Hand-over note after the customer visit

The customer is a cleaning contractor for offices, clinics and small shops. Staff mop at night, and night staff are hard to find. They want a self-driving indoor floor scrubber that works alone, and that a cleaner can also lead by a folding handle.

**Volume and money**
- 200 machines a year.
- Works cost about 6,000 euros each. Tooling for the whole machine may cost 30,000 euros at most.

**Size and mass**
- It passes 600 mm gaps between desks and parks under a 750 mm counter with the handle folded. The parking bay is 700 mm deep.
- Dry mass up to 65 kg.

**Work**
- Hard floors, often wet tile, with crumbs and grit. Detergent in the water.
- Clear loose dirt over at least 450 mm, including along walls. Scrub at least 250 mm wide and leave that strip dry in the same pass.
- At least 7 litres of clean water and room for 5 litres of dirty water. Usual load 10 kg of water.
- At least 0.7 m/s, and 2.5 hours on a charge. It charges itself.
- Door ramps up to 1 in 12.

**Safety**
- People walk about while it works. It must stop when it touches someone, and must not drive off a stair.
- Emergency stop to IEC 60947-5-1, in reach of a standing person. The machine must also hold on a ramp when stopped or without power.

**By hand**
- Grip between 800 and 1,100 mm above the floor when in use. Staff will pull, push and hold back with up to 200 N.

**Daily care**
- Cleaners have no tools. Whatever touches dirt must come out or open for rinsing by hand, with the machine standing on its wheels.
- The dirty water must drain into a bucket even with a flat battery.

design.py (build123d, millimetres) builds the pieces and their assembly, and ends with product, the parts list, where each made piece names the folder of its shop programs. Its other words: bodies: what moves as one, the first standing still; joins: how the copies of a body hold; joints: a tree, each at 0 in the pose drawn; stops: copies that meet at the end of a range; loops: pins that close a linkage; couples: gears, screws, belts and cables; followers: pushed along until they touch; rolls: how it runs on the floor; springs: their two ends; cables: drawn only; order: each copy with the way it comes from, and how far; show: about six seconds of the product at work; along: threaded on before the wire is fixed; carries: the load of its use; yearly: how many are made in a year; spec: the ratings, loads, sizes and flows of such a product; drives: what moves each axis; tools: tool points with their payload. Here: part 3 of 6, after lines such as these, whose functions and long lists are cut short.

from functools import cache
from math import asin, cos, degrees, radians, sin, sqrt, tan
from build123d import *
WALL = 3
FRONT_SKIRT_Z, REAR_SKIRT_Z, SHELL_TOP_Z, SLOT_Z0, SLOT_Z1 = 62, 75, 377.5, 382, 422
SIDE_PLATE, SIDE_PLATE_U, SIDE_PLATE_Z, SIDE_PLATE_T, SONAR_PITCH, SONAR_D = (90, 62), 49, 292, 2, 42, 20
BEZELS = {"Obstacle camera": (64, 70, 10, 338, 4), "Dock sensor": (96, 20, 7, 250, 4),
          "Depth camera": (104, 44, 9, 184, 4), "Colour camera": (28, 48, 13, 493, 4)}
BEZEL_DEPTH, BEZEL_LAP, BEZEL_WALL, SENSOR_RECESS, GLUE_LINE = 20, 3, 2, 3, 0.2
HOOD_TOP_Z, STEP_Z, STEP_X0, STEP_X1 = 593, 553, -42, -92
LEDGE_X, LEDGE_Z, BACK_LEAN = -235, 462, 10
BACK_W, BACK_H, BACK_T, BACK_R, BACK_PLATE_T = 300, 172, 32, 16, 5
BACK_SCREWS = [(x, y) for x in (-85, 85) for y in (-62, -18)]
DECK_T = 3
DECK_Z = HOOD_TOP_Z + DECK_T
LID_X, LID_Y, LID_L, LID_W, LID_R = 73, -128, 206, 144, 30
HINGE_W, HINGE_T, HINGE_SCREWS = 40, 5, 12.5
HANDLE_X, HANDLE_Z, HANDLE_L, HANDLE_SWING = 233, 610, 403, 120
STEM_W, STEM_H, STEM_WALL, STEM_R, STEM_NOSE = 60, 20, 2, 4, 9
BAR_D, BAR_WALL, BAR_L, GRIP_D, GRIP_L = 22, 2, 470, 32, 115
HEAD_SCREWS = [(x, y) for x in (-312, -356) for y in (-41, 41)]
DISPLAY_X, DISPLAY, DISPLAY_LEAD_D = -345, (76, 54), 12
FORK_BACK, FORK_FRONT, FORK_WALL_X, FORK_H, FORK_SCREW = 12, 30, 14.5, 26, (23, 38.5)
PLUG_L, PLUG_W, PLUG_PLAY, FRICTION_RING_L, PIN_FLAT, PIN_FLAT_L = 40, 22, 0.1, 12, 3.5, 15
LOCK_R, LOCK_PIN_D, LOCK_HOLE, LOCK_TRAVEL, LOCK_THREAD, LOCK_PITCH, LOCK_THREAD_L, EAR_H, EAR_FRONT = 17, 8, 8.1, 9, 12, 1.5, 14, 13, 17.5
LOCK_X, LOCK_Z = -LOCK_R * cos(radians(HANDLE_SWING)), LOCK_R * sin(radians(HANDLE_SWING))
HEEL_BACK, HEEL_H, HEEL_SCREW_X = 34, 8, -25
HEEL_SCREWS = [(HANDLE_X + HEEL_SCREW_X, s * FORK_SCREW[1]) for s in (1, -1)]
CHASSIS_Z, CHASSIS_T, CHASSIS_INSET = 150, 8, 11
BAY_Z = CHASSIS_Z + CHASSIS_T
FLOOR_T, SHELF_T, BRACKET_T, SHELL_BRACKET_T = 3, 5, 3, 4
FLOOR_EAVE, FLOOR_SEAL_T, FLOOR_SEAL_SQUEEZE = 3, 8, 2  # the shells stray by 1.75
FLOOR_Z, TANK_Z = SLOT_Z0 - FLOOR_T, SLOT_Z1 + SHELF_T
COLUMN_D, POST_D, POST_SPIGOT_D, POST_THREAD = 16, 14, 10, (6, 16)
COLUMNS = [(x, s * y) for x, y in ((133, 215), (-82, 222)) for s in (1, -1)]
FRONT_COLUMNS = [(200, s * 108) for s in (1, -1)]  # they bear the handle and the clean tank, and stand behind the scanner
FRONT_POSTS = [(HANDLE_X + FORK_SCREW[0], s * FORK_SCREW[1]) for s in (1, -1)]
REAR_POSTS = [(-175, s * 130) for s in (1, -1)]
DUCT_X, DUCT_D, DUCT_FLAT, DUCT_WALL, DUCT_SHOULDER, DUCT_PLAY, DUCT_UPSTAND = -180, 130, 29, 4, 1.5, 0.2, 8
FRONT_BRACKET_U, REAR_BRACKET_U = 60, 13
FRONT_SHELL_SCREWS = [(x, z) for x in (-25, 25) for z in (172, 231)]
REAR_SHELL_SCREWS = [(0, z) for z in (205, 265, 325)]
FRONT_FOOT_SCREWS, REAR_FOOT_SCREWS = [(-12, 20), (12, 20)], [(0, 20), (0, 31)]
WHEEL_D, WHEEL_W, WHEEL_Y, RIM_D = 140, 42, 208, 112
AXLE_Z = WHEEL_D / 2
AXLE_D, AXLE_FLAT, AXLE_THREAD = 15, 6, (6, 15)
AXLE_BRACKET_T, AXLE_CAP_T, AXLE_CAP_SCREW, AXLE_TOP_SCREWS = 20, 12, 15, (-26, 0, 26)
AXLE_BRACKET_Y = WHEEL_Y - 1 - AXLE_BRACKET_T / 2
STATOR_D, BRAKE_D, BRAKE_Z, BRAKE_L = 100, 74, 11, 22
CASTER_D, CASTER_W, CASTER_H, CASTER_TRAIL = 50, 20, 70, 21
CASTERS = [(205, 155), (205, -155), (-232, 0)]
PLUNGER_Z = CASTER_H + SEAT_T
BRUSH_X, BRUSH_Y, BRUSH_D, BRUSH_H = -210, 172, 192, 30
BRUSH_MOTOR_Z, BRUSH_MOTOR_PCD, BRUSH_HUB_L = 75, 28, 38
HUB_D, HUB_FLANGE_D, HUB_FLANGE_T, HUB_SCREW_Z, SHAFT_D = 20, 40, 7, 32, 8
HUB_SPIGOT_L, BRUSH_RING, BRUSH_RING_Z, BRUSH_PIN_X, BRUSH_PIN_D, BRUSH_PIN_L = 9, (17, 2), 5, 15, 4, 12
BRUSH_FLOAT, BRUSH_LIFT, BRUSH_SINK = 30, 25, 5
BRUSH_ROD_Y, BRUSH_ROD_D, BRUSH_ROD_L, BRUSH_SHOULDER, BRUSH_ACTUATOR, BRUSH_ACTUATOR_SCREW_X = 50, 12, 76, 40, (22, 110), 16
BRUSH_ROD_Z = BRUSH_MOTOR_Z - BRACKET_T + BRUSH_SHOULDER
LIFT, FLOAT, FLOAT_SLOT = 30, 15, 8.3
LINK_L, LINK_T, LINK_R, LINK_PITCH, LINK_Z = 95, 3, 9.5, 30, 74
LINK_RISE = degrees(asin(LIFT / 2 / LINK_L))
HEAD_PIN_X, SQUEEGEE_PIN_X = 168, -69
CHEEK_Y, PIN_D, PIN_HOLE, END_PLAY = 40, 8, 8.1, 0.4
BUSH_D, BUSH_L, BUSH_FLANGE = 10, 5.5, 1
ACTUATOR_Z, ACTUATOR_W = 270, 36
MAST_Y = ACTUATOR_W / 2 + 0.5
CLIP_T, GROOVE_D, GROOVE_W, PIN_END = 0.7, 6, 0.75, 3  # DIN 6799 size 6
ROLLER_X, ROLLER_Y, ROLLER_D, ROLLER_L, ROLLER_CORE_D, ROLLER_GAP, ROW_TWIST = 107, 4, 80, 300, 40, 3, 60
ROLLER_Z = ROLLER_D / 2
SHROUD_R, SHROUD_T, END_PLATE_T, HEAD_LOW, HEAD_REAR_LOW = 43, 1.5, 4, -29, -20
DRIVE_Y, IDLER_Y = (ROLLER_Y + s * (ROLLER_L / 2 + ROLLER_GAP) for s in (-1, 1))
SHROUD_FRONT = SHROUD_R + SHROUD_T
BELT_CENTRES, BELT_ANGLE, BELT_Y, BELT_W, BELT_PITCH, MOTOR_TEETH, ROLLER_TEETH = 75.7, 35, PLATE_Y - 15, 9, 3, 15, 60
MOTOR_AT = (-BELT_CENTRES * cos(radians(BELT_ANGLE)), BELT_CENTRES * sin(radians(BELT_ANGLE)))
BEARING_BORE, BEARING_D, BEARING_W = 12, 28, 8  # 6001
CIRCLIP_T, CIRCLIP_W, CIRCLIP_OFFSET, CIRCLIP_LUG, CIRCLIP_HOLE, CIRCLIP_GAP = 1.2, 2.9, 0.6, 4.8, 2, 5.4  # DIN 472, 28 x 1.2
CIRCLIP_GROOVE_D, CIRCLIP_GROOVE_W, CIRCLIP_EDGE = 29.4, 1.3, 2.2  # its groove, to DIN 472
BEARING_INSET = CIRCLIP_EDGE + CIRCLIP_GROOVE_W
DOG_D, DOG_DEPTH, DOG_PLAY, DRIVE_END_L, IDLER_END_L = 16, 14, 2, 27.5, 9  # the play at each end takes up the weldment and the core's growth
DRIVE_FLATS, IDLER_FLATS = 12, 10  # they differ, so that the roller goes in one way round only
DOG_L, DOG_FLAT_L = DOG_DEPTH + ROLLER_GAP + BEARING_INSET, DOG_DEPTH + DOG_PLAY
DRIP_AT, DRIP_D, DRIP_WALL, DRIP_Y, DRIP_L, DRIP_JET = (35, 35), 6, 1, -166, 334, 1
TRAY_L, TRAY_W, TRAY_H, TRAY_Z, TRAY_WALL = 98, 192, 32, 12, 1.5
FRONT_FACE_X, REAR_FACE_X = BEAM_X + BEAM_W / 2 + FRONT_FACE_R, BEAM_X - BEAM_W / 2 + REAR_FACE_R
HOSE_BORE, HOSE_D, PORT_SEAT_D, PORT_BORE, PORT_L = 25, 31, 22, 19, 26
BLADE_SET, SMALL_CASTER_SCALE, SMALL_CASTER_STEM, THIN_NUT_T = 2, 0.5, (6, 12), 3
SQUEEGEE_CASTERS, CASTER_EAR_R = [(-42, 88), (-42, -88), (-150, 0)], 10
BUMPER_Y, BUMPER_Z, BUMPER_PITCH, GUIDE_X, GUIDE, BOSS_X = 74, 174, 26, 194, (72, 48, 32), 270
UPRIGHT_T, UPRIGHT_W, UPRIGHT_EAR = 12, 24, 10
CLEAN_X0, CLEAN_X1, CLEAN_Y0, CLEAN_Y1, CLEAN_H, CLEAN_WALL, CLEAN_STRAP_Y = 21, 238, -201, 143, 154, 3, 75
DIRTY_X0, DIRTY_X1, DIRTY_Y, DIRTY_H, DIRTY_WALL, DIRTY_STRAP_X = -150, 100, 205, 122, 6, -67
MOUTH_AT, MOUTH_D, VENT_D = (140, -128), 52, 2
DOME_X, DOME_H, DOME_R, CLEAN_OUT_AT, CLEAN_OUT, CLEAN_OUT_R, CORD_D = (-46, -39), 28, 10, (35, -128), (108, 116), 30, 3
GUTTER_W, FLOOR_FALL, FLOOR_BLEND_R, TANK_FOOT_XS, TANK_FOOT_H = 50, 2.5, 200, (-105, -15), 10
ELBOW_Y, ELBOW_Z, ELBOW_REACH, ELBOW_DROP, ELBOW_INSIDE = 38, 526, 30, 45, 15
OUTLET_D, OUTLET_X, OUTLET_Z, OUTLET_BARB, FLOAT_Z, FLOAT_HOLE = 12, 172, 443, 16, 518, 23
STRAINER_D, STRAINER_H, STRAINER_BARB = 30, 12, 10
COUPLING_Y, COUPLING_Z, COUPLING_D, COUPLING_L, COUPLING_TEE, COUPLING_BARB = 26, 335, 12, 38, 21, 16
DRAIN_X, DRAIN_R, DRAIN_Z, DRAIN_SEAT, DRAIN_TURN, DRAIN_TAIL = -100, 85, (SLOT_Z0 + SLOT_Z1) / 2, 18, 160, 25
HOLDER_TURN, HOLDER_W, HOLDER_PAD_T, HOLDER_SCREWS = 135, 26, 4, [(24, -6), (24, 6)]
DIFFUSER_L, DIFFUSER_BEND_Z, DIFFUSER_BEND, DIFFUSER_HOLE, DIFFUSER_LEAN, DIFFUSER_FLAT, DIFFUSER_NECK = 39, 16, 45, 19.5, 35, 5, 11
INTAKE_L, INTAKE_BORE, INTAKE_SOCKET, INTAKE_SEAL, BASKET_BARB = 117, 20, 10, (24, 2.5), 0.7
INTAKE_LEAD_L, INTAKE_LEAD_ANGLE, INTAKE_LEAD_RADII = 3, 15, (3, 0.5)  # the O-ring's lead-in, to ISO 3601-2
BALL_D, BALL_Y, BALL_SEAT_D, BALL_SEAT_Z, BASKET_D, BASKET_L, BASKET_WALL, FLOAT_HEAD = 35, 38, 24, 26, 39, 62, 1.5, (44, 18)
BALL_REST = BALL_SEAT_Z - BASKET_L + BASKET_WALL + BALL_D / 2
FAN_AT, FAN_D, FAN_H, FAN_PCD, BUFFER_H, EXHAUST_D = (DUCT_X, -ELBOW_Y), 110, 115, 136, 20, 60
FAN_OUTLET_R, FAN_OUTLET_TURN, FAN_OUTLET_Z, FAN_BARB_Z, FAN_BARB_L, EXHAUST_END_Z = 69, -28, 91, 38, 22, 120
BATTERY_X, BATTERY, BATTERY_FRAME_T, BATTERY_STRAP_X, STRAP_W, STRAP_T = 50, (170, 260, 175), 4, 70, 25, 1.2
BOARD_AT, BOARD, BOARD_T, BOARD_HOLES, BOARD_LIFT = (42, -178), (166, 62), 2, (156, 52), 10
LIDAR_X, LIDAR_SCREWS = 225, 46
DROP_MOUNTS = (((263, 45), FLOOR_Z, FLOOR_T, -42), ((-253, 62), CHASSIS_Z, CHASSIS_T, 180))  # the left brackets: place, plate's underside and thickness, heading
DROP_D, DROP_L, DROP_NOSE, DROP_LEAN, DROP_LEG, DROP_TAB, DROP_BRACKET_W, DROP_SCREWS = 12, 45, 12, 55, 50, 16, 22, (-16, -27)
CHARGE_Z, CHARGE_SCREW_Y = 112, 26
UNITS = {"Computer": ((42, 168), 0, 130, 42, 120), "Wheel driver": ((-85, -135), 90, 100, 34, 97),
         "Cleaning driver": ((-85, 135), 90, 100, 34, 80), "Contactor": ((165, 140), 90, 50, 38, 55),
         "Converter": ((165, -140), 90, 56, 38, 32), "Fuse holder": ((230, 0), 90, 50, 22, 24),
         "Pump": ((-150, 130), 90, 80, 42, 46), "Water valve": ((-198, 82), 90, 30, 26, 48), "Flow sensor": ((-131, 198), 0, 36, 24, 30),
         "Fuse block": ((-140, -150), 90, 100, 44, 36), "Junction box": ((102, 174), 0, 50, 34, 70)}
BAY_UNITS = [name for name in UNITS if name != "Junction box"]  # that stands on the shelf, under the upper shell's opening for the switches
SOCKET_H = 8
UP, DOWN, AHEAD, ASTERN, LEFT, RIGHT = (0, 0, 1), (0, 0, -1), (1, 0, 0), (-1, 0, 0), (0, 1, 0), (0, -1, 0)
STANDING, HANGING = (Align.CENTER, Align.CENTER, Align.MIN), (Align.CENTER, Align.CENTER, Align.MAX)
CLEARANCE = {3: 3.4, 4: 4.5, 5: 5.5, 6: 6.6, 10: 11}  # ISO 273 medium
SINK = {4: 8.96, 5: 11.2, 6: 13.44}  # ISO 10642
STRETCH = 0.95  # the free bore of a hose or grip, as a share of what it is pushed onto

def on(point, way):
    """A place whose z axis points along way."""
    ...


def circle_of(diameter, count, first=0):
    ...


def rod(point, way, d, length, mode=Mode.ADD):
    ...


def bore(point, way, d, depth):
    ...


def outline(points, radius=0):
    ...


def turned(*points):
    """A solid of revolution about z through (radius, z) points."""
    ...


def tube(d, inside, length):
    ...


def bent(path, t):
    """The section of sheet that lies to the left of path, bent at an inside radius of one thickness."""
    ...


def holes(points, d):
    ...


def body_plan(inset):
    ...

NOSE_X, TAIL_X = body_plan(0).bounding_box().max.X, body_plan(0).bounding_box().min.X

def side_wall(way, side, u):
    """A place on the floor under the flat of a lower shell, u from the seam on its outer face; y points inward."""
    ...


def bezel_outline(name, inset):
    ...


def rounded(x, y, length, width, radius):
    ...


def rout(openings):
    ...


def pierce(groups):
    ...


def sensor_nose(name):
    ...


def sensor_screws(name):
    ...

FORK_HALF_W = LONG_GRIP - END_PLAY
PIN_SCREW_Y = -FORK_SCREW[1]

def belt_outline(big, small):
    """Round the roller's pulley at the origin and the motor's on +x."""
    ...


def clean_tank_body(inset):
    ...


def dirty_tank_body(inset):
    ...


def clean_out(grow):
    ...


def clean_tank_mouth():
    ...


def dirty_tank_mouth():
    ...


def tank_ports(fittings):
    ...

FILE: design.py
def clean_tank_ports():
    return tank_ports({"Tank outlet": OUTLET_D}) + [([Pos(MOUTH_AT[0], 0, CLEAN_H)], VENT_D)]


def dirty_tank_ports():
    return tank_ports({"Tank elbow": HOSE_BORE, "Drain outlet": HOSE_BORE, "Float switch": FLOAT_HOLE})


def tank(body, wall, mouth, ports):
    with BuildPart() as vessel:
        add(body(0))
        add(body(wall), mode=Mode.SUBTRACT)
        rout([mouth])
        pierce(ports)
    return vessel.part


def make_clean_water_tank():
    return tank(clean_tank_body, CLEAN_WALL, clean_tank_mouth(), clean_tank_ports())


def make_dirty_water_tank():
    return tank(dirty_tank_body, DIRTY_WALL, dirty_tank_mouth(), dirty_tank_ports())


def make_tank_lid():
    """Its flange lies on the dome at z = 0. The O-ring is squeezed by a fifth, and the suction draws the lid home."""
    with BuildPart() as lid:
        extrude(clean_out(-0.3), -7)
        chamfer(lid.edges().group_by(Axis.Z)[0], 1)
        extrude(Plane.XY.offset(-0.5) * (clean_out(0) - clean_out(-0.8 * CORD_D)), -1.3 * CORD_D, mode=Mode.SUBTRACT)
        extrude(Plane.XY.offset(-1) * clean_out(-5), -7, mode=Mode.SUBTRACT)
        extrude(clean_out(3), 3)
        with BuildSketch(Plane.XZ):
            add(outline([(-1.5, 3), (1.5, 3), (3, 14), (-3, 14)]))  # grip
        extrude(amount=30, both=True)
    return lid.part


DIFFUSER_OUTLET = Pos(0, 0, DIFFUSER_BEND_Z) * Rot(-DIFFUSER_BEND, 0, 0)
DIFFUSER_MITRE = INTAKE_BORE / 2 * tan(radians(DIFFUSER_BEND / 2))


def make_inlet_diffuser():
    """Butt-welded to the dirty water's elbow: an open bend that throws the jet at the roof, away from the intake. It has no dead end, and is wider
    than the squeegee's port, so that what comes up the hose passes."""
    r, inside, length = HOSE_BORE / 2, DIFFUSER_HOLE / 2, DIFFUSER_L
    with BuildPart() as diffuser:
        add(turned((0, 0), (r, 0), (r, length - 1), (r - 1, length), (0, length)))
        bore((0, 0, 0), UP, INTAKE_BORE, DIFFUSER_BEND_Z + DIFFUSER_MITRE)
        with Locations(DIFFUSER_OUTLET):
            add(turned((0, -DIFFUSER_MITRE - 0.3 * DIFFUSER_HOLE), (inside, -DIFFUSER_MITRE), (inside, length), (0, length)), mode=Mode.SUBTRACT)
        with Locations((0, DIFFUSER_FLAT + r, DIFFUSER_NECK)):
            Box(HOSE_BORE, HOSE_BORE, length, align=STANDING, mode=Mode.SUBTRACT)
    return diffuser.part


def make_air_intake():
    """Butt-welded to the fan's elbow. It reaches forward under the dome, far from the inlet. Its tip is narrower than the bore of the float
    housing's O-ring, which slides up the cone with silicone grease."""
    r, inside = HOSE_BORE / 2, INTAKE_BORE / 2
    cone = [(r, INTAKE_L - INTAKE_LEAD_L), (r - INTAKE_LEAD_L * tan(radians(INTAKE_LEAD_ANGLE)), INTAKE_L)]
    with BuildPart() as intake:
        with BuildSketch(Plane.XZ) as wall:
            add(outline([(inside, 0), (r, 0), *cone, (inside, INTAKE_L)]))
            for corner, radius in zip(cone, INTAKE_LEAD_RADII):
                fillet(wall.vertices().sort_by_distance((*corner, 0))[0], radius)
        revolve(axis=Axis.Z)
    return intake.part


def make_float_housing():
    """About its riser, on the intake's axis. The air comes in through the mesh basket and the seat, which the ball shuts when water or foam lifts it."""
    (width, height), wall, cord = FLOAT_HEAD, 2.5, INTAKE_SEAL[1]
    with BuildPart() as housing:
        rod((0, 0, -15.5), UP, INTAKE_BORE + 7, BALL_SEAT_Z + 15.5)
        rod((0, 0, 0), ASTERN, HOSE_BORE + 8, width / 2)
        for inset, mode in ((0, Mode.ADD), (wall, Mode.SUBTRACT)):
            with BuildSketch(Plane.XY.offset(BALL_SEAT_Z + inset)):
                with Locations((0, BALL_Y / 2)):
                    SlotCenterToCenter(BALL_Y, width - 2 * inset, rotation=90)
            extrude(amount=height - 2 * inset, mode=mode)
        rod((0, BALL_Y, BALL_SEAT_Z), DOWN, width, 6)
        bore((0, BALL_Y, BALL_SEAT_Z), DOWN, BASKET_D + 0.3, 6)
        bore((0, BALL_Y, BALL_SEAT_Z), DOWN, BASKET_D + 2 * BASKET_BARB + 0.3, 3.1)
        bore((0, BALL_Y, BALL_SEAT_Z), UP, BALL_SEAT_D, wall)
        bore((0, 0, -12), UP, INTAKE_BORE + 1, BALL_SEAT_Z + wall + 12)
        bore((0, 0, 0), ASTERN, INTAKE_BORE, width / 2)
        bore((-width / 2, 0, 0), AHEAD, HOSE_BORE + 0.4, INTAKE_SOCKET)
        bore((wall - width / 2, 0, 0), AHEAD, HOSE_BORE + 1.5 * cord, 1.4 * cord)
    return housing.part


def make_hose_holder():
    """About the drain hose, which snaps in from +x."""
    top = SLOT_Z1 - DRAIN_Z
    with BuildPart() as holder:
        rod((0, -HOLDER_W / 2, 0), LEFT, HOSE_D + 8, HOLDER_W)
        with Locations((HOSE_D / 2, 0, 0)):
            Box(HOSE_D, HOLDER_W, HOSE_D - 3, mode=Mode.SUBTRACT)
        extrude(Plane.XY.offset(top) * rounded(9, 0, 46, HOLDER_W, 4), -HOLDER_PAD_T)
        bore((0, -HOLDER_W / 2, 0), LEFT, HOSE_D + 0.6, HOLDER_W)
        with Locations(*[on((x, y, top - HOLDER_PAD_T), DOWN) for x, y in HOLDER_SCREWS]):
            CounterSinkHole(CLEARANCE[4] / 2, SINK[4] / 2, HOLDER_PAD_T, counter_sink_angle=90)
    return holder.part


def make_control_board():
    with BuildPart() as board:
        with BuildSketch():
            Rectangle(*BOARD)
            with GridLocations(*BOARD_HOLES, 2, 2):
                Circle(1.6, mode=Mode.SUBTRACT)
        extrude(amount=BOARD_T)
    return board.part


# ---------------------------------------------------------------- Standard parts
def hex_socket(z, across, depth):
    with BuildSketch(Plane.XY.offset(z)) as socket:
        RegularPolygon(across / 2, 6, major_radius=False)
    extrude(socket.sketch, -depth, mode=Mode.SUBTRACT)


@cache
def screw(name):
    standard, size = name.split()
    d, length = (float(v) for v in size.lstrip("M").split("x"))
    r, cap, button = d / 2, {3: 2.75, 4: 3.5, 5: 4.25, 6: 5, 10: 8}.get(d, d), min(0.95 * d, 5.25)
    head = {"ISO4762": [(r, 0), (cap, 0), (cap, 0.9 * d), (0.9 * cap, d), (0, d)],
            "ISO7380": [(r, 0), (button, 0), (button, 0.1 * d), (0.8 * button, 0.35 * d), (0.45 * d, 0.55 * d), (0, 0.55 * d)],
            "ISO10642": [(r, -0.62 * d), (d, -0.12 * d), (d, 0), (0, 0)],
            "ISO4026": [(r, 0), (0, 0)],
            "TAPPING": [(r, 0), (3.3, 0), (3.3, 1.7), (2.2, 2.9), (0, 2.9)]}[standard]
    with BuildPart() as part:
        add(turned((0, -length), (0.8 * r, -length), (r, 0.2 * r - length), *head))
        hex_socket(head[-1][1], {"ISO4762": 0.8, "ISO4026": 0.5}.get(standard, 0.62) * d, 0.4 * d)
    return part.part


def shoulder_screw(shoulder, thread):
    """Shoulder 8, thread M6; the origin is where the shoulder seats."""
    with BuildPart() as part:
        add(turned((0, -thread), (3, -thread), (3, 0), (3.99, 0), (3.99, shoulder), (6.5, shoulder), (6.5, shoulder + 5.5), (0, shoulder + 5.5)))
        hex_socket(shoulder + 5.5, 4, 3)
    return part.part


def make_thumb_screw():
    """DIN 464 M5 x 16."""
    with BuildPart() as part:
        add(turned((0, -16), (2, -16), (2.5, -15.5), (2.5, 0), (5, 0), (5, 7.5), (9.5, 7.5), (10, 8), (10, 11), (9.5, 11.5), (0, 11.5)))
        with Locations((0, 0, 7.5)), PolarLocations(10, 36):
            Box(0.6, 0.6, 4, rotation=(0, 0, 45), align=STANDING, mode=Mode.SUBTRACT)
    return part.part


def make_lock_body():
    """The hexagon seats at z = 0."""
    with BuildPart() as body:
        with BuildSketch():
            RegularPolygon(7, 6, major_radius=False)
        extrude(amount=14)
        rod((0, 0, 0), DOWN, LOCK_THREAD, LOCK_THREAD_L)
        Hole(LOCK_PIN_D / 2 + 0.02)
    return body.part


def make_lock_plunger():
    r, tip = LOCK_PIN_D / 2 - 0.02, -LOCK_THREAD_L - LOCK_TRAVEL
    return turned((0, tip), (r - 0.5, tip), (r, tip + 0.5), (r, 14), (6.5, 14), (5.5, 21), (9, 25), (9, 28), (7, 30), (0, 30))


def make_friction_ring():
    """A band of waved spring steel between the plug's bore and the pin, drawn without its waves"""
    return tube(BUSH_D + 0.06, PIN_D - 0.06, FRICTION_RING_L)


def standoff(d, across, length, stud):
    with BuildPart() as part:
        with BuildSketch():
            RegularPolygon(across / 2, 6, major_radius=False)
        extrude(amount=length)
        rod((0, 0, 0), DOWN, d, stud)
        bore((0, 0, length), DOWN, d, 8)
    return part.part


def lock_nut(d, across, height=4):
    with BuildPart() as nut:
        with BuildSketch():
            RegularPolygon(across / 2, 6, major_radius=False)
            Circle(d / 2, mode=Mode.SUBTRACT)
        extrude(amount=height)
    return nut.part


def make_hinge_nut():
    """ISO 10511 M4."""
    with BuildPart() as nut:
        with BuildSketch():
            RegularPolygon(3.5, 6, major_radius=False)
        extrude(amount=3.2)
        rod((0, 0, 0), UP, 6.2, 5)
        bore((0, 0, 0), UP, 4, 5)
    return nut.part


def make_e_clip(d=12, groove=GROOVE_D, t=CLIP_T):
    with BuildPart() as clip:
        with BuildSketch():
            Circle(d / 2)
            Circle(groove / 2, mode=Mode.SUBTRACT)
            Rectangle(0.88 * groove, d, align=(Align.CENTER, Align.MIN), mode=Mode.SUBTRACT)
        extrude(amount=t)
    return clip.part


def make_bush(pin_d=PIN_D, d=BUSH_D, length=BUSH_L, flange_d=15):
    """The flange lies under z = 0."""
    inside, r, rim, end = pin_d / 2 + 0.03, d / 2 + 0.02, flange_d / 2, length - BUSH_FLANGE
    return turned((inside, -BUSH_FLANGE), (rim, -BUSH_FLANGE), (rim, 0), (r, 0), (r, end - 0.4), (r - 0.3, end), (inside, end))


def bearing_ring(seat_d, race_d):
    seat, race, middle = seat_d / 2, race_d / 2, BEARING_W / 2
    return turned((seat, 0), (race, 0), (race, middle - 1), (race - 1, middle), (race, middle + 1), (race, BEARING_W), (seat, BEARING_W))


def make_bearing_circlip():
    """Sprung into its groove. It narrows toward the lugs."""
    r = CIRCLIP_GROOVE_D / 2
    with BuildPart() as clip:
        with BuildSketch():
            Circle(r + CIRCLIP_W)
            holes([(0, -CIRCLIP_OFFSET)], 2 * (r - CIRCLIP_W + CIRCLIP_OFFSET))
            with Locations((0, -r)):
                RectangleRounded(CIRCLIP_GAP + 4 * CIRCLIP_HOLE, 2 * CIRCLIP_LUG, CIRCLIP_HOLE / 2)
            Circle(r, mode=Mode.INTERSECT)
            Rectangle(CIRCLIP_GAP, 2 * r, align=(Align.CENTER, Align.MAX), mode=Mode.SUBTRACT)
            holes([(s * (CIRCLIP_GAP / 2 + CIRCLIP_HOLE), CIRCLIP_LUG - CIRCLIP_HOLE - r) for s in SIDES], CIRCLIP_HOLE)
        extrude(amount=CIRCLIP_T)
    return clip.part


def make_clinch_nut():
    return turned((2.5, -0.9), (3.2, -0.9), (3.2, 0), (4.35, 0), (4.35, 2), (2.5, 2))


def grooved_pin(d, seat, length):
    """Its grooves raise ridges that grip in a plain hole."""
    r = d / 2
    return turned((0, 0), (r - 0.5, 0), (r + 0.04, 1), (r + 0.04, seat), (r, seat + 1), (r, length - 0.5), (r - 0.5, length), (0, length))


def grommet(hole_d, length):
    """A rubber sleeve that lines a cable's hole; its flange lies under z = 0."""
    r = hole_d / 2 + 0.3
    return turned((r - 2, -2), (r + 1.7, -2), (r + 1.7, 0), (r, 0), (r, length - 1), (r - 0.6, length), (r - 2, length))


def disc(d, height):
    return turned((0, 0), (d / 2, 0), (d / 2, height), (0, height))


# ---------------------------------------------------------------- Bought units
def make_hub_motor_stator():
    """Axle, bearing seats and winding; z points outward from the wheel's inner face."""
    r, inner, winding, room, top = AXLE_D / 2 - 0.02, -1 - AXLE_BRACKET_T, STATOR_D / 2, BRAKE_D / 2 + 0.5, BRAKE_Z + BRAKE_L
    with BuildPart() as stator:
        add(turned((0, inner), (r, inner), (r, -1), (10, -1), (10, 8), (winding, 8), (winding, top), (room, top), (room, BRAKE_Z),
                   (7.5, BRAKE_Z), (7.5, 37), (0, 37)))
        with Locations((0, -AXLE_FLAT - 5, inner)):
            Box(AXLE_D, 10, AXLE_BRACKET_T, align=STANDING, mode=Mode.SUBTRACT)
    return stator.part


def make_hub_motor_rotor():
    r, magnets, cover = RIM_D / 2, STATOR_D / 2 + 0.6, BRAKE_Z + BRAKE_L + 0.3
    with BuildPart() as rotor:
        add(turned((10.05, 1), (r, 1), (r, WHEEL_W - 1), (r - 4, WHEEL_W - 1), (r - 8, WHEEL_W - 5), (26, WHEEL_W - 4), (14, WHEEL_W), (0, WHEEL_W + 1),
                   (0, 37.2), (7.55, 37.2), (7.55, cover), (magnets, cover), (magnets, 7.8), (10.05, 7.8)))
        for x, y in circle_of(RIM_D - 30, 6):
            rod((x, y, WHEEL_W - 6), UP, 7, 3.5)  # the cover's screw heads
    return rotor.part


def make_tyre():
    with BuildPart() as tyre:
        add(tube(WHEEL_D, RIM_D, WHEEL_W))
        fillet(tyre.edges().filter_by(GeomType.CIRCLE).group_by(SortBy.RADIUS)[-1], 11)
    return tyre.part


def make_caster_stem():
    return turned((0, 15), (5, 15), (5, 0), (17, 0), (18, -6), (4, -6), (4, -12.2), (6, -12.2), (6, -14), (0, -14))


CASTER_AXLE = (-CASTER_TRAIL, 0, CASTER_D / 2 - CASTER_H)


def make_caster_fork():
    x, _, z = CASTER_AXLE
    with BuildPart() as fork:
        with BuildSketch(Plane.YZ):
            add(bent([(-12.5, -60), (-12.5, -12), (12.5, -12), (12.5, -60)], 2))
        extrude(amount=40, both=True)
        with BuildSketch(Plane.XZ):
            add(outline([(18, 0), (18, -18), (x + 5, z - 8), (x - 9, z - 6), (-18, -16), (-18, 0)], 4))
        extrude(amount=20, both=True, mode=Mode.INTERSECT)
        rod((0, 0, -6.1), DOWN, 38, 4.4)
        bore((0, 0, 0), DOWN, 8.1, 13)
        rod((x, -14, z), LEFT, 6, 28)
        for side in (1, -1):
            rod((x, side * 14, z), (0, side, 0), 10, 4)
    return fork.part


def make_caster_wheel():
    x, _, z = CASTER_AXLE
    with BuildPart() as wheel:
        rod((x, -CASTER_W / 2, z), LEFT, CASTER_D, CASTER_W)
        fillet(wheel.edges().filter_by(GeomType.CIRCLE), 4)
        rod((x, -12.3, z), LEFT, 15, 24.6)
        bore((x, -13, z), LEFT, 6.1, 26)
    return wheel.part


def small_caster(part):
    return scale(part, SMALL_CASTER_SCALE, about=(0, 0, 0))


def make_squeegee_caster_stem():
    race = small_caster(make_caster_stem())
    with BuildPart() as stem:
        add(race)
        rod((0, 0, 0), UP, *SMALL_CASTER_STEM)
    return stem.part


def make_side_brush():
    r = BRUSH_D / 2
    with BuildPart() as brush:
        add(turned((0, BRUSH_H), (48, BRUSH_H), (56, BRUSH_H - 3), (r - 3, 8), (r, 0), (r - 26, 0), (44, BRUSH_H - 10), (0, BRUSH_H - 10)))
        with PolarLocations(r - 16, 36):
            Box(44, 0.8, 2 * BRUSH_H, mode=Mode.SUBTRACT)  # partings between the tufts
        for x in (-BRUSH_PIN_X, BRUSH_PIN_X):
            bore((x, 0, 0), UP, BRUSH_PIN_D + 0.5, BRUSH_H)
        bore((0, 0, 0), UP, HUB_D + 0.3, BRUSH_H)
        bore((0, 0, BRUSH_H - BRUSH_RING_Z - 1.2), UP, HUB_D + 0.8, 2.4)  # the O-ring clicks in here
    return brush.part


def motor_case(d, length, boss_d, pcd, thread):
    with BuildPart() as case:
        Cylinder(d / 2, length, align=HANGING)
        chamfer(case.edges().filter_by(GeomType.CIRCLE), 0.8)
        rod((0, 0, 0), UP, boss_d, 2)
        bore((0, 0, 2), DOWN, 8.1, 22)
        for x, y in circle_of(pcd, 4, 45):
            bore((x, y, 0), DOWN, thread, 8)
    return case.part


def motor_shaft(length):
    with BuildPart() as shaft:
        add(turned((0, -19.9), (3.99, -19.9), (3.99, length - 0.5), (3.5, length), (0, length)))
        with Locations((0, 8, 3)):
            Box(10, 10, length, align=STANDING, mode=Mode.SUBTRACT)
    return shaft.part


def pulley_radius(teeth):
    return teeth * BELT_PITCH / radians(360) - 0.38


def pulley(teeth, inside, hub_d, flange_d=0):
    """The middle of the teeth is at z = 0, the hub lies toward +z."""
    half = BELT_W / 2 + 0.5
    with BuildPart() as wheel:
        with BuildSketch():
            Circle(pulley_radius(teeth))
            holes(circle_of(2 * pulley_radius(teeth) - 0.6, teeth), 1.8)
        extrude(amount=half, both=True)
        rod((0, 0, half), UP, hub_d, 7)
        for way in (1, -1) if flange_d else ():
            rod((0, 0, way * half), (0, 0, way), flange_d, 1)
        bore((0, 0, -10), UP, inside, 30)
        bore((0, 0, half + 4), LEFT, 4, hub_d)
    return wheel.part


def make_belt():
    with BuildPart() as belt:
        for grow, mode in ((1.2, Mode.ADD), (0, Mode.SUBTRACT)):
            extrude(belt_outline(pulley_radius(ROLLER_TEETH) + grow, pulley_radius(MOTOR_TEETH) + grow), BELT_W / 2, both=True, mode=mode)
    return belt.part

def make_roller_brush():
    """Its rows of tufts are chevrons whose ends lead, and so work the debris in to the tray's mouth."""
    with BuildSketch() as section:
        Circle(ROLLER_CORE_D / 2)
        with PolarLocations(ROLLER_D / 2, 10):
            Rectangle(ROLLER_D - ROLLER_CORE_D + 4, 7)
        Circle(ROLLER_D / 2, mode=Mode.INTERSECT)
    with BuildPart() as roller:
        add(Solid.extrude_linear_with_rotation(section.face(), (0, 0, 0), (0, 0, ROLLER_L / 2), -ROW_TWIST))
        mirror(about=Plane.XY)
        for way, flats in ((1, IDLER_FLATS), (-1, DRIVE_FLATS)):
            with BuildSketch(Plane.XY.offset(way * ROLLER_L / 2)):
                Circle(DOG_D / 2 + 0.1)
                Rectangle(flats + 0.2, 2 * DOG_D, mode=Mode.INTERSECT)
            extrude(amount=-way * DOG_FLAT_L, mode=Mode.SUBTRACT)
    return roller.part


ACTUATOR_L = ACTUATOR_Z - LINK_Z - LINK_PITCH


def make_actuator():
    with BuildPart() as case:
        with BuildSketch(Plane.XZ):
            with Locations((0, -7)):
                SlotCenterToCenter(14, 18, rotation=90)
            holes([(0, 0)], PIN_HOLE)
        extrude(amount=ACTUATOR_W / 2, both=True)
        with BuildSketch(Plane.XY.offset(-13)):
            with Locations((14, 0)):
                SlotCenterToCenter(28, ACTUATOR_W - 4)
        extrude(amount=-27)
        rod((0, 0, -40), DOWN, 24, 78)
        rod((28, 0, -40), DOWN, 28, 55)
        bore((0, 0, -42), DOWN, 16.1, 80)
    return case.part


def make_actuator_rod():
    with BuildPart() as ram:
        rod((0, 0, -42 - LIFT), DOWN, 16, ACTUATOR_L - 42 - LIFT + 10)
        bore((0, -10, -ACTUATOR_L), LEFT, PIN_HOLE, 20)
    return ram.part


def make_brush_actuator():
    """It stands on its front flange."""
    width, length = BRUSH_ACTUATOR
    with BuildPart() as case:
        with BuildSketch():
            RectangleRounded(2 * BRUSH_ACTUATOR_SCREW_X + 11, width + 1, 5)
            holes([(s * BRUSH_ACTUATOR_SCREW_X, 0) for s in (1, -1)], CLEARANCE[4])
        extrude(amount=BRACKET_T)
        rod((0, 0, 0), UP, width, length)
        bore((0, 0, 0), UP, BRUSH_ROD_D + 0.1, BRUSH_ROD_Z + BRUSH_ROD_L + BRUSH_LIFT + 1 - BAY_Z)
    return case.part


def make_brush_actuator_rod():
    with BuildPart() as ram:
        Cylinder(BRUSH_ROD_D / 2, BRUSH_ROD_L, align=STANDING)
        bore((0, 0, 0), UP, *POST_THREAD)
    return ram.part


def unit_sockets(name):
    """Where the plugs or hose barbs stand on a cased unit, along its length."""
    length = UNITS[name][2]
    count = {"Computer": 8, "Wheel driver": 4, "Cleaning driver": 8, "Contactor": 4, "Fuse block": 8, "Junction box": 4}.get(name, 2)
    return [length * ((k + 0.5) / count - 0.5) for k in range(count)]


def cased_unit(name):
    _, _, length, width, height = UNITS[name]
    wet = name in ("Pump", "Water valve", "Flow sensor")
    with BuildPart() as unit:
        with BuildSketch():
            RectangleRounded(length + 24, min(width, 26) - 2, 3)
            holes([(s * (length / 2 + 6), 0) for s in (1, -1)], CLEARANCE[4])
        extrude(amount=3)
        with BuildSketch():
            RectangleRounded(length, width, 10 if wet else 3)
        extrude(amount=height)
        if height > 70:  # cooling ribs
            with Locations((0, 0, 8)):
                with GridLocations(8, width, int(length / 8) - 1, 2):
                    Box(4, 8, height - 16, align=STANDING, mode=Mode.SUBTRACT)
        for x in unit_sockets(name):
            if wet:
                rod((x, 0, height), UP, 6, SOCKET_H)
                bore((x, 0, height + SOCKET_H), DOWN, 4, 20)
            else:
                with Locations((x, 0, height)):
                    Box(11, 16, SOCKET_H, align=STANDING)
    return unit.part


def make_battery():
    with BuildPart() as pack:
        Box(*BATTERY, align=STANDING)
        fillet(pack.edges().filter_by(Axis.Z) + pack.edges().group_by(Axis.Z)[-1], 5)
        for y in (-40, 40):
            rod((60, y, BATTERY[2]), UP, 16, SOCKET_H)
    return pack.part


def strap(width, height, radius, plate):
    """Webbing round a load of this width and height, and under the plate that it stands on."""
    with BuildPart() as band:
        for grow, mode in ((STRAP_T, Mode.ADD), (0, Mode.SUBTRACT)):
            with BuildSketch(Plane.YZ) as loop:
                with Locations((0, (height - plate) / 2)):
                    Rectangle(width + 2 * grow, height + plate + 2 * grow)
                fillet(loop.vertices().group_by(Axis.Y)[-1], radius + grow)
            extrude(amount=STRAP_W / 2, both=True, mode=mode)
        with Locations((0, width / 2 - 50, height + STRAP_T)):
            Box(STRAP_W + 4, 36, 6, align=STANDING)  # buckle
    return band.part


def make_suction_motor():
    """A wall parts the impeller's housing from the motor under it."""
    r, out = FAN_D / 2, Vector(AHEAD).rotate(Axis.Z, FAN_OUTLET_TURN)
    knee = out * FAN_OUTLET_R + Vector(0, 0, FAN_OUTLET_Z)
    with BuildPart() as fan:
        add(turned((14, 0), (40, 0), (40, 62), (r, 66), (r, FAN_H - 6), (r - 6, FAN_H), (HOSE_BORE / 2, FAN_H), (HOSE_BORE / 2, FAN_H + FAN_BARB_L),
                   (10, FAN_H + FAN_BARB_L), (10, FAN_H - 4), (r - 8, FAN_H - 4), (r - 8, 72), (0, 72), (0, 62), (14, 62)))
        with BuildSketch():
            with PolarLocations(FAN_PCD / 2 - 16, 3):
                SlotCenterToCenter(32, 20)
            holes(circle_of(FAN_PCD, 3), CLEARANCE[6])
        extrude(amount=4)
        with Locations((0, 0, 36)), PolarLocations(27, 6):  # the cooling air's inlets
            Box(30, 8, 16, mode=Mode.SUBTRACT)
        rod(knee + out * 14, -out, HOSE_D, FAN_OUTLET_R + 20 - r)
        rod(knee, DOWN, HOSE_BORE, FAN_OUTLET_Z - FAN_BARB_Z)
        bore(knee + out * 11, -out, HOSE_BORE, FAN_OUTLET_R)
        bore(knee, DOWN, INTAKE_BORE, FAN_OUTLET_Z - FAN_BARB_Z)
    return fan.part


def make_fan_buffer():
    return turned((0, -8), (3, -8), (3, 0), (10, 0), (10, BUFFER_H), (3, BUFFER_H), (3, BUFFER_H - 9), (0, BUFFER_H - 9))


def hose_elbow(reach, inside):
    """Its flange lies on the tank at z = 0; the hose barb points to -y."""
    d = HOSE_BORE
    with BuildPart() as elbow:
        rod((0, 0, -inside), UP, d, reach + inside)
        rod((0, 0, 0), UP, d + 8, 4)
        with Locations((0, 0, reach)):
            Box(d + 3, d + 3, d + 3)
        rod((0, 0, reach), RIGHT, d, ELBOW_DROP)
        bore((0, 0, -inside), UP, INTAKE_BORE, reach + inside)
        bore((0, d / 2 - 1, reach), RIGHT, d - 4, ELBOW_DROP + d)
    return elbow.part


def make_tank_elbow():
    return hose_elbow(ELBOW_REACH, ELBOW_INSIDE)


def make_tank_outlet():
    """With a barb inside the tank and one outside."""
    r, end = OUTLET_D / 2, OUTLET_BARB
    return turned((2, -end), (3, -end), (3, -5), (r, -5), (r, 0), (r + 2, 0), (r + 2, 4), (3, 4), (3, end), (2, end))


def make_feed_strainer():
    """It draws through slots in its rim, down to 2 mm of water."""
    r, barb = STRAINER_D / 2, (0, 0, STRAINER_H / 2)
    with BuildPart() as strainer:
        add(turned((0, 0), (r, 0), (r, STRAINER_H - 2), (r - 2, STRAINER_H), (0, STRAINER_H)))
        rod(barb, AHEAD, 6, r + STRAINER_BARB)
        bore(barb, AHEAD, 4, r + STRAINER_BARB)
        bore((0, 0, 0), UP, STRAINER_D - 6, STRAINER_H - 3)
        with PolarLocations(r, 6):
            Box(10, 9, 2, align=STANDING, mode=Mode.SUBTRACT)
    return strainer.part


def make_drain_coupling():
    """Its shoulder lies inside the shell at z = 0, with a tee behind it for the feed tube."""
    r, tee = COUPLING_D / 2, (0, 0, -COUPLING_TEE)
    with BuildPart() as coupling:
        add(turned((0, -COUPLING_L), (3, -COUPLING_L), (3, 11 - COUPLING_L), (r, 11 - COUPLING_L), (r, -5), (r + 3, -5), (r + 3, 0), (r, 0), (r, 12), (4, 12), (4, 0), (0, 0)))
        rod(tee, ASTERN, 6, COUPLING_BARB)
        bore(tee, ASTERN, 4, COUPLING_BARB)
        bore((0, 0, -COUPLING_L), UP, 4.2, COUPLING_L - 6)
    return coupling.part


def make_tank_foot():
    return turned((0, 0), (10, 0), (8.4, -TANK_FOOT_H), (0, -TANK_FOOT_H))


def make_drain_outlet():
    """It ends flush with the tank's floor."""
    return hose_elbow(TANK_Z - DRAIN_Z, DIRTY_WALL)


def round_duct(angle):
    """On the stowed drain hose, so far round the duct; x points outward, and -y along the hose."""
    return Pos(DUCT_X, 0, DRAIN_Z) * Rot(0, 0, -90 - angle) * Pos(DRAIN_R, 0)


def make_drain_hose():
    start, bend = (DRAIN_X - DRAIN_SEAT, -DRAIN_R, DRAIN_Z), [round_duct(share * DRAIN_TURN).position for share in (0, 0.5, 1)]
    with BuildPart() as hose:
        with BuildLine() as path:
            Line(start, bend[0])
            ThreePointArc(*bend)
            Line(bend[-1], (round_duct(DRAIN_TURN) * Pos(0, -DRAIN_TAIL)).position)
        with BuildSketch(Plane(on(start, ASTERN))):
            Circle(HOSE_D / 2)
            Circle(HOSE_BORE * STRETCH / 2, mode=Mode.SUBTRACT)
        sweep(path=path.wire())
    return hose.part


def make_hose_clip():
    with BuildPart() as clip:
        add(tube(HOSE_D + 0.8, HOSE_D - 0.6, 7))
        with Locations((HOSE_D / 2 + 1.5, 0, 0)):
            Box(3, 6, 7, align=STANDING)  # the pinched ear
    return clip.part


def make_drain_plug():
    r = HOSE_BORE / 2
    return turned((0, -18), (r - 1.5, -18), (r, -15), (r, 0), (r + 4, 0), (r + 4, 11), (r + 3, 12), (0, 12))


def make_tank_lid_seal():
    path = clean_out(-0.3 * CORD_D).wire()
    with BuildPart() as ring:
        with BuildSketch(Plane(path @ 0, z_dir=path % 0)):
            Circle(CORD_D / 2)
        sweep(path=path)
    return ring.part


def o_ring(inside, cord):
    with BuildPart() as ring:
        Torus((inside + cord) / 2, cord / 2)
    return ring.part


def make_float_basket():
    """It hangs by its barb from z = 0."""
    r = BASKET_D / 2
    with BuildPart() as basket:
        add(turned((0, 0), (r, 0), (r + BASKET_BARB, -3), (r, -3), (r, -BASKET_L), (0, -BASKET_L)))
        bore((0, 0, 0), DOWN, BASKET_D - 2 * BASKET_WALL, BASKET_L - BASKET_WALL)
        with Locations((0, 0, -8)), PolarLocations(BASKET_D / 2, 6):
            Box(8, 13, BASKET_L - 12, align=HANGING, mode=Mode.SUBTRACT)
    return basket.part


def make_float_ball():
    with BuildPart() as ball:
        Sphere(BALL_D / 2)
    return ball.part


def make_floor_seal():
    """Foam tape under the slot floor, behind the shells' top edge, drawn unsqueezed."""
    with BuildPart() as seal:
        with BuildSketch():
            add(body_plan(WALL - FLOOR_SEAL_SQUEEZE))
            add(body_plan(WALL - FLOOR_SEAL_SQUEEZE + FLOOR_SEAL_T), mode=Mode.SUBTRACT)
        extrude(amount=-FLOOR_SEAL_T)
    return seal.part


def make_drip_tube_cap():
    r = DRIP_D * STRETCH / 2
    return turned((0, 0), (r, 0), (r, -9), (r + 1.5, -9), (r + 1.5, 1.5), (0, 1.5))


def make_float_switch():
    """Fitted from outside: its nut swells its seal in the hole."""
    return turned((0, -75), (8.5, -75), (8.5, -24), (5, -24), (5, -13), (11, -13), (11, -10), (8, -10), (8, 3), (14, 3), (14, 11), (8, 11), (8, 18), (0, 18))


def make_float_switch_seal():
    r = FLOAT_HOLE / 2
    return turned((8, -10), (r - 0.5, -10), (r + 0.7, -7), (r + 0.7, 0), (r + 3, 0), (r + 3, 3), (8, 3))


def make_tank_cap():
    r = MOUTH_D / 2
    return turned((0, 0), (r - 4, 0), (r - 4, -9), (r - 1, -9), (r + 0.5, -6), (r + 0.5, 0), (r + 4, 0), (r + 4, 3), (7, 3), (9, 10), (0, 10))


def make_lidar():
    with BuildPart() as lidar:
        with BuildSketch():
            RectangleRounded(58, 58, 8)
        extrude(amount=17)
        rod((0, 0, 17), UP, 54, 19)
        fillet(lidar.edges().group_by(Axis.Z)[-1], 3)
        for x, y in circle_of(LIDAR_SCREWS * sqrt(2), 4, 45):
            bore((x, y, 0), UP, 3, 8)
    return lidar.part


def sensor_back(name):
    return sensor_nose(name) - BEZEL_DEPTH + BEZEL_WALL


def sensor(name):
    w, h, _, z, proud = BEZELS[name]
    face = sensor_nose(name) + proud - SENSOR_RECESS
    lenses = {"Obstacle camera": [(-13, 0, 18), (13, 0, 18)], "Dock sensor": [(y, 0, 5) for y in (-28, 0, 28)],
              "Depth camera": [(-30, 0, 13), (0, 0, 9), (30, 0, 13)], "Colour camera": [(0, 0, 12)]}[name]
    with BuildPart() as unit:
        extrude(Plane.YZ.offset(face) * bezel_outline(name, BEZEL_LAP + BEZEL_WALL + 0.3), sensor_back(name) - face)
        for y, up, d in lenses:
            bore((face, y, z + up), ASTERN, d, 1)
        for y, height in sensor_screws(name):
            bore((sensor_back(name), y, height), AHEAD, 3, 8)
    return unit.part


def round_sensor():
    r = SONAR_D / 2 - 0.1
    return turned((0, -16), (r - 1, -16), (r, -14), (r, 0), (r + 2.5, 0), (r + 1.5, 2), (r - 2, 2), (r - 2, 1), (0, 1))


def make_charging_contacts():
    with BuildPart() as block:
        with BuildSketch():
            RectangleRounded(72, 40, 5)
        extrude(amount=9)
        with Locations((0, -10, 9), (0, 10, 9)):
            Box(56, 10, 1.5, align=STANDING)
        for side in (1, -1):
            bore((side * CHARGE_SCREW_Y, 0, 0), UP, 4, 8)
    return block.part


def make_switch_collar():
    return turned((0, -13), (11, -13), (11, 0), (14.5, 0), (14.5, 14), (13, 16), (9.1, 16), (9.1, 5), (0, 5))


def make_switch_contacts():
    """The contact block with its fixing ring."""
    with BuildPart() as block:
        rod((0, 0, -DECK_T), DOWN, 29, 12)
        with Locations((0, 0, -15)):
            Box(29, 38, 30, align=HANGING)
        bore((0, 0, 0), DOWN, 22, 14)
    return block.part


def make_stop_button():
    with BuildPart() as head:
        rod((0, 0, 24), UP, 30, 18)
        fillet(head.edges().group_by(Axis.Z)[-1], 8)
        rod((0, 0, 10), UP, 18, 15)
    return head.part


def make_power_knob():
    with BuildPart() as knob:
        rod((0, 0, 5), UP, 18, 12)
        rod((0, 0, 16.2), UP, 26, 8)
        with Locations((0, 0, 24)):
            Box(24, 9, 12, align=STANDING)
        fillet(knob.edges().group_by(Axis.Z)[-1], 3)
    return knob.part


def hinge_leaf(side):
    """The fixed leaf (side 1) carries the pin in its two outer knuckles."""
    with BuildPart() as leaf:
        with Locations((side * 13, 0, 0)):
            Box(14, HINGE_W, HINGE_T, align=STANDING)
        for y, length in ((-20, 10), (10, 10)) if side > 0 else ((-9.9, 19.8),):
            rod((0, y, 5.5), LEFT, 10.6, length)
            with Locations((side * 4, y + length / 2, 0.5)):
                Box(6, length, HINGE_T - 0.5, align=STANDING)
        rod((0, -10, 5.5), LEFT, 5 if side > 0 else 5.04, 20, Mode.ADD if side > 0 else Mode.SUBTRACT)
        with Locations(*[(side * HINGE_SCREWS, y, HINGE_T) for y in (-HINGE_SCREWS, HINGE_SCREWS)]):
            CounterSinkHole(2.15, 4.48, counter_sink_angle=90)
    return leaf.part


def make_grip():
    r, inside = GRIP_D / 2, BAR_D * STRETCH / 2
    return turned((inside, 0), (r + 2, 0), (r + 2, 4), (r - 1, 7), (r, GRIP_L / 2), (r - 1, GRIP_L - 6), (r, GRIP_L - 4), (r, GRIP_L), (inside, GRIP_L))


def make_bar_plug():
    r = BAR_D / 2 - BAR_WALL + 0.3
    return turned((0, -14), (r - 1, -14), (r, -12), (r, 0), (11, 0), (10, 3), (0, 4))


def make_display():
    with BuildPart() as display:
        extrude(rounded(0, 0, *DISPLAY, 4), 6)
    return display.part


# ---------------------------------------------------------------- Where the copies stand
SIDES = (1, -1)
HANDLE, HEAD = Pos(HANDLE_X, 0, HANDLE_Z), Pos(ROLLER_X, 0, ROLLER_Z)
BACK = Pos(LEDGE_X, 0, LEDGE_Z) * Rot(0, BACK_LEAN, 0) * on((0, 0, BACK_H / 2 + 3), ASTERN)
HINGE = Pos(LID_X + LID_L / 2 + 0.5, LID_Y, DECK_Z)
TRAY = Pos(ROLLER_X + SHROUD_FRONT, 0, TRAY_Z)
LIFT_XS = (HEAD_PIN_X, SQUEEGEE_PIN_X)
FRONT_BRACKETS = [side_wall(1, s, FRONT_BRACKET_U) * Pos(0, WALL) for s in SIDES]
REAR_BRACKETS = [side_wall(-1, s, REAR_BRACKET_U) * Pos(0, WALL) for s in SIDES] + [Pos(TAIL_X + WALL, 0) * Rot(0, 0, -90)]
SONAR_PLATES = [side_wall(1, s, SIDE_PLATE_U) * on((0, 0, SIDE_PLATE_Z), RIGHT) for s in SIDES]
WHEELS = [on((0, s * WHEEL_Y, AXLE_Z), (0, s, 0)) for s in SIDES]
CASTER_TOPS = [Pos(x, y, CASTER_H) for x, y in CASTERS]
SMALL_CASTER_TOPS = [Pos(x, y, BLADE_SET + SMALL_CASTER_SCALE * CASTER_H) for x, y in SQUEEGEE_CASTERS]
PLUNGER = Pos(*CASTERS[2], PLUNGER_Z)
SLEEVE = on((*CASTERS[2], CHASSIS_Z), DOWN) * Rot(0, 0, -90)
BRUSHES = [Pos(BRUSH_X, s * BRUSH_Y) * Rot(0, 0, 90 + 90 * s) for s in SIDES]
BRUSH_MOTORS = [at * on((0, 0, BRUSH_MOTOR_Z), DOWN) for at in BRUSHES]
BRUSH_HUBS = [at * Pos(0, 0, BRUSH_H) * Rot(0, 0, 180) for at in BRUSHES]
LINKS = [Pos(x, 0, z) * Rot(0, -LINK_RISE, 0) for x in LIFT_XS for z in (LINK_Z, LINK_Z + LINK_PITCH)]
LINK_PINS = [on((at * Pos(u, 0, 0)).position, LEFT) for at in LINKS for u in (0, LINK_L)]
HANDLE_PIN = HANDLE * on((0, 0, 0), LEFT)
STEM_PLUGS = [HANDLE * Pos(0, s * (STEM_W / 2 - STEM_WALL - PLUG_PLAY - PLUG_W / 2)) for s in SIDES]
LOCK = HANDLE * on((LOCK_X, FORK_HALF_W, LOCK_Z), LEFT)
ACTUATORS = [Pos(x, 0, ACTUATOR_Z) * Rot(0, 0, turn) for x, turn in zip(LIFT_XS, (0, 180))]
ACTUATOR_PINS = [on((x, 0, ACTUATOR_Z), LEFT) for x in LIFT_XS]
MASTS = [Pos(x, s * MAST_Y) * Rot(0, 0, 90 - 90 * s) for x in LIFT_XS for s in SIDES]
BEARINGS = [HEAD * on((0, DRIVE_Y - BEARING_INSET, 0), RIGHT), HEAD * on((0, IDLER_Y + BEARING_INSET, 0), LEFT)]
HOUSINGS = [at * Pos(0, 0, END_PLATE_T - BEARING_INSET) for at in BEARINGS]
ROLLER_MOTOR = HEAD * on((MOTOR_AT[0], DRIVE_Y, MOTOR_AT[1]), RIGHT) * Rot(0, 0, -BELT_ANGLE)
MOTOR_PULLEY = HEAD * on((MOTOR_AT[0], BELT_Y, MOTOR_AT[1]), LEFT) * Rot(0, 0, BELT_ANGLE)
ROLLER_PULLEY = HEAD * on((0, BELT_Y, 0), RIGHT) * Rot(0, 0, -90)
GUIDES = [Pos(GUIDE_X, s * BUMPER_Y, BUMPER_Z) * Rot(90 - 90 * s, 0, 0) for s in SIDES]
BOSSES, GUIDE_PINS = ([on((BOSS_X, s * (BUMPER_Y + out * BUMPER_PITCH / 2), BUMPER_Z), ASTERN) for s in SIDES] for out in (-1, 1))
UPRIGHTS = [Pos(at.position) * Pos(UPRIGHT_T / 2, 0) * Rot(0, 0, 90 - 90 * s) for at, s in zip(GUIDE_PINS, SIDES)]
UNIT_PLACES = {name: Pos(*at, BAY_Z if name in BAY_UNITS else TANK_Z) * Rot(0, 0, heading) for name, (at, heading, *_) in UNITS.items()}
DROP_BRACKETS = [Pos(x, s * y, z) * Rot(0, 0, s * heading) for (x, y), z, _, heading in DROP_MOUNTS for s in SIDES]
BUFFERS = [Pos(FAN_AT[0] + x, FAN_AT[1] + y, BAY_Z) for x, y in circle_of(FAN_PCD, 3)]
ELBOWS = [on((DIRTY_X0, s * ELBOW_Y, ELBOW_Z), ASTERN) for s in SIDES]
ELBOW_ENDS = [at * Rot(0, 180, 0) * Pos(0, 0, ELBOW_INSIDE) for at in ELBOWS]
FLOAT_HOUSING = Pos(ELBOW_ENDS[1].position) * Pos(INTAKE_L - INTAKE_SOCKET + FLOAT_HEAD[0] / 2, 0)
FLOAT_BALL = FLOAT_HOUSING * Pos(0, BALL_Y, BALL_REST)
TANK_LID = Pos(*CLEAN_OUT_AT, TANK_Z + DIRTY_H + DOME_H)
STRAINER, COUPLING = Pos(*MOUTH_AT, TANK_Z + CLEAN_WALL), on((TAIL_X + WALL, COUPLING_Y, COUPLING_Z), ASTERN)
HOSE_HOLDER, DRAIN_PLUG = round_duct(HOLDER_TURN), round_duct(DRAIN_TURN) * on((0, -DRAIN_TAIL, 0), RIGHT)
BOARD_POSTS = [Pos(BOARD_AT[0] + s * BOARD_HOLES[0] / 2, BOARD_AT[1] + t * BOARD_HOLES[1] / 2, BAY_Z) for s in SIDES for t in SIDES]
AIR_HOSE_Z = BAY_Z + BUFFER_H + FAN_H + 2
AIR_HOSE_L = ELBOW_Z - ELBOW_DROP + 20 - AIR_HOSE_Z
FRONT_FACE, REAR_FACE = Pos(FRONT_FACE_X, 0) * Rot(0, 0, 180), Pos(REAR_FACE_X, 0) * Rot(0, 0, 180)

PLACES = {
    "Front shell screw": [at * on((x, -WALL, z), RIGHT) for at in FRONT_BRACKETS for x, z in FRONT_SHELL_SCREWS],
    "Rear shell screw": [at * on((x, -WALL, z), RIGHT) for at in REAR_BRACKETS for x, z in REAR_SHELL_SCREWS],
    "Bracket screw": [at * Pos(x, y, BAY_Z + SHELL_BRACKET_T) for places, feet in ((FRONT_BRACKETS, FRONT_FOOT_SCREWS), (REAR_BRACKETS, REAR_FOOT_SCREWS))
                      for at in places for x, y in feet],
    "Back screw": [BACK * on((x, y, -WALL), DOWN) for x, y in BACK_SCREWS],
    "Contact screw": [on((TAIL_X + WALL, s * CHARGE_SCREW_Y, CHARGE_Z), AHEAD) for s in SIDES],
    "Sensor screw": [on((sensor_back(name) - BEZEL_WALL, y, z), ASTERN) for name in BEZELS for y, z in sensor_screws(name)],
    "Hinge screw": [HINGE * Pos(s * HINGE_SCREWS, t * HINGE_SCREWS, HINGE_T) for s in SIDES for t in SIDES],
    "Hinge nut": [HINGE * on((s * HINGE_SCREWS, t * HINGE_SCREWS, -DECK_T), DOWN) for s in SIDES for t in SIDES],
    "Fork screw": [Pos(x, y, DECK_Z + FORK_H) for x, y in FRONT_POSTS],
    "Heel screw": [Pos(x, y, DECK_Z + HEEL_H) for x, y in HEEL_SCREWS],
    "Pin set screw": [HANDLE * Pos(0, PIN_SCREW_Y, PIN_FLAT + 8)],
    "Fork spacer": [Pos(x, y, HOOD_TOP_Z - WALL) for x, y in FRONT_POSTS + HEEL_SCREWS],
    "Deck screw": [Pos(x, y, STEP_Z + DECK_T) for x, y in REAR_POSTS],
    "Post screw": [on((x, y, SLOT_Z1), DOWN) for x, y in FRONT_POSTS + REAR_POSTS],
    "Shelf screw": [Pos(x, y, TANK_Z) for x, y in COLUMNS],
    "Front shelf screw": [Pos(x, y, TANK_Z) for x, y in FRONT_COLUMNS],
    "Column screw": [on((x, y, CHASSIS_Z), DOWN) for x, y in COLUMNS + FRONT_COLUMNS],
    "Holder screw": [HOSE_HOLDER * on((x, y, SLOT_Z1 - DRAIN_Z - HOLDER_PAD_T), DOWN) for x, y in HOLDER_SCREWS],
    "Drop bracket screw": [at * Pos(x, 0, DROP_MOUNTS[k // 2][2]) for k, at in enumerate(DROP_BRACKETS) for x in DROP_SCREWS],
    "Lidar screw": [on((LIDAR_X + x, y, FLOOR_Z), DOWN) for x, y in circle_of(LIDAR_SCREWS * sqrt(2), 4, 45)],
    "Cover screw": [HANDLE * on((x, y, -3), DOWN) for x, y in HEAD_SCREWS],
    "Axle bracket screw": [Pos(x, s * AXLE_BRACKET_Y, BAY_Z) for s in SIDES for x in AXLE_TOP_SCREWS],
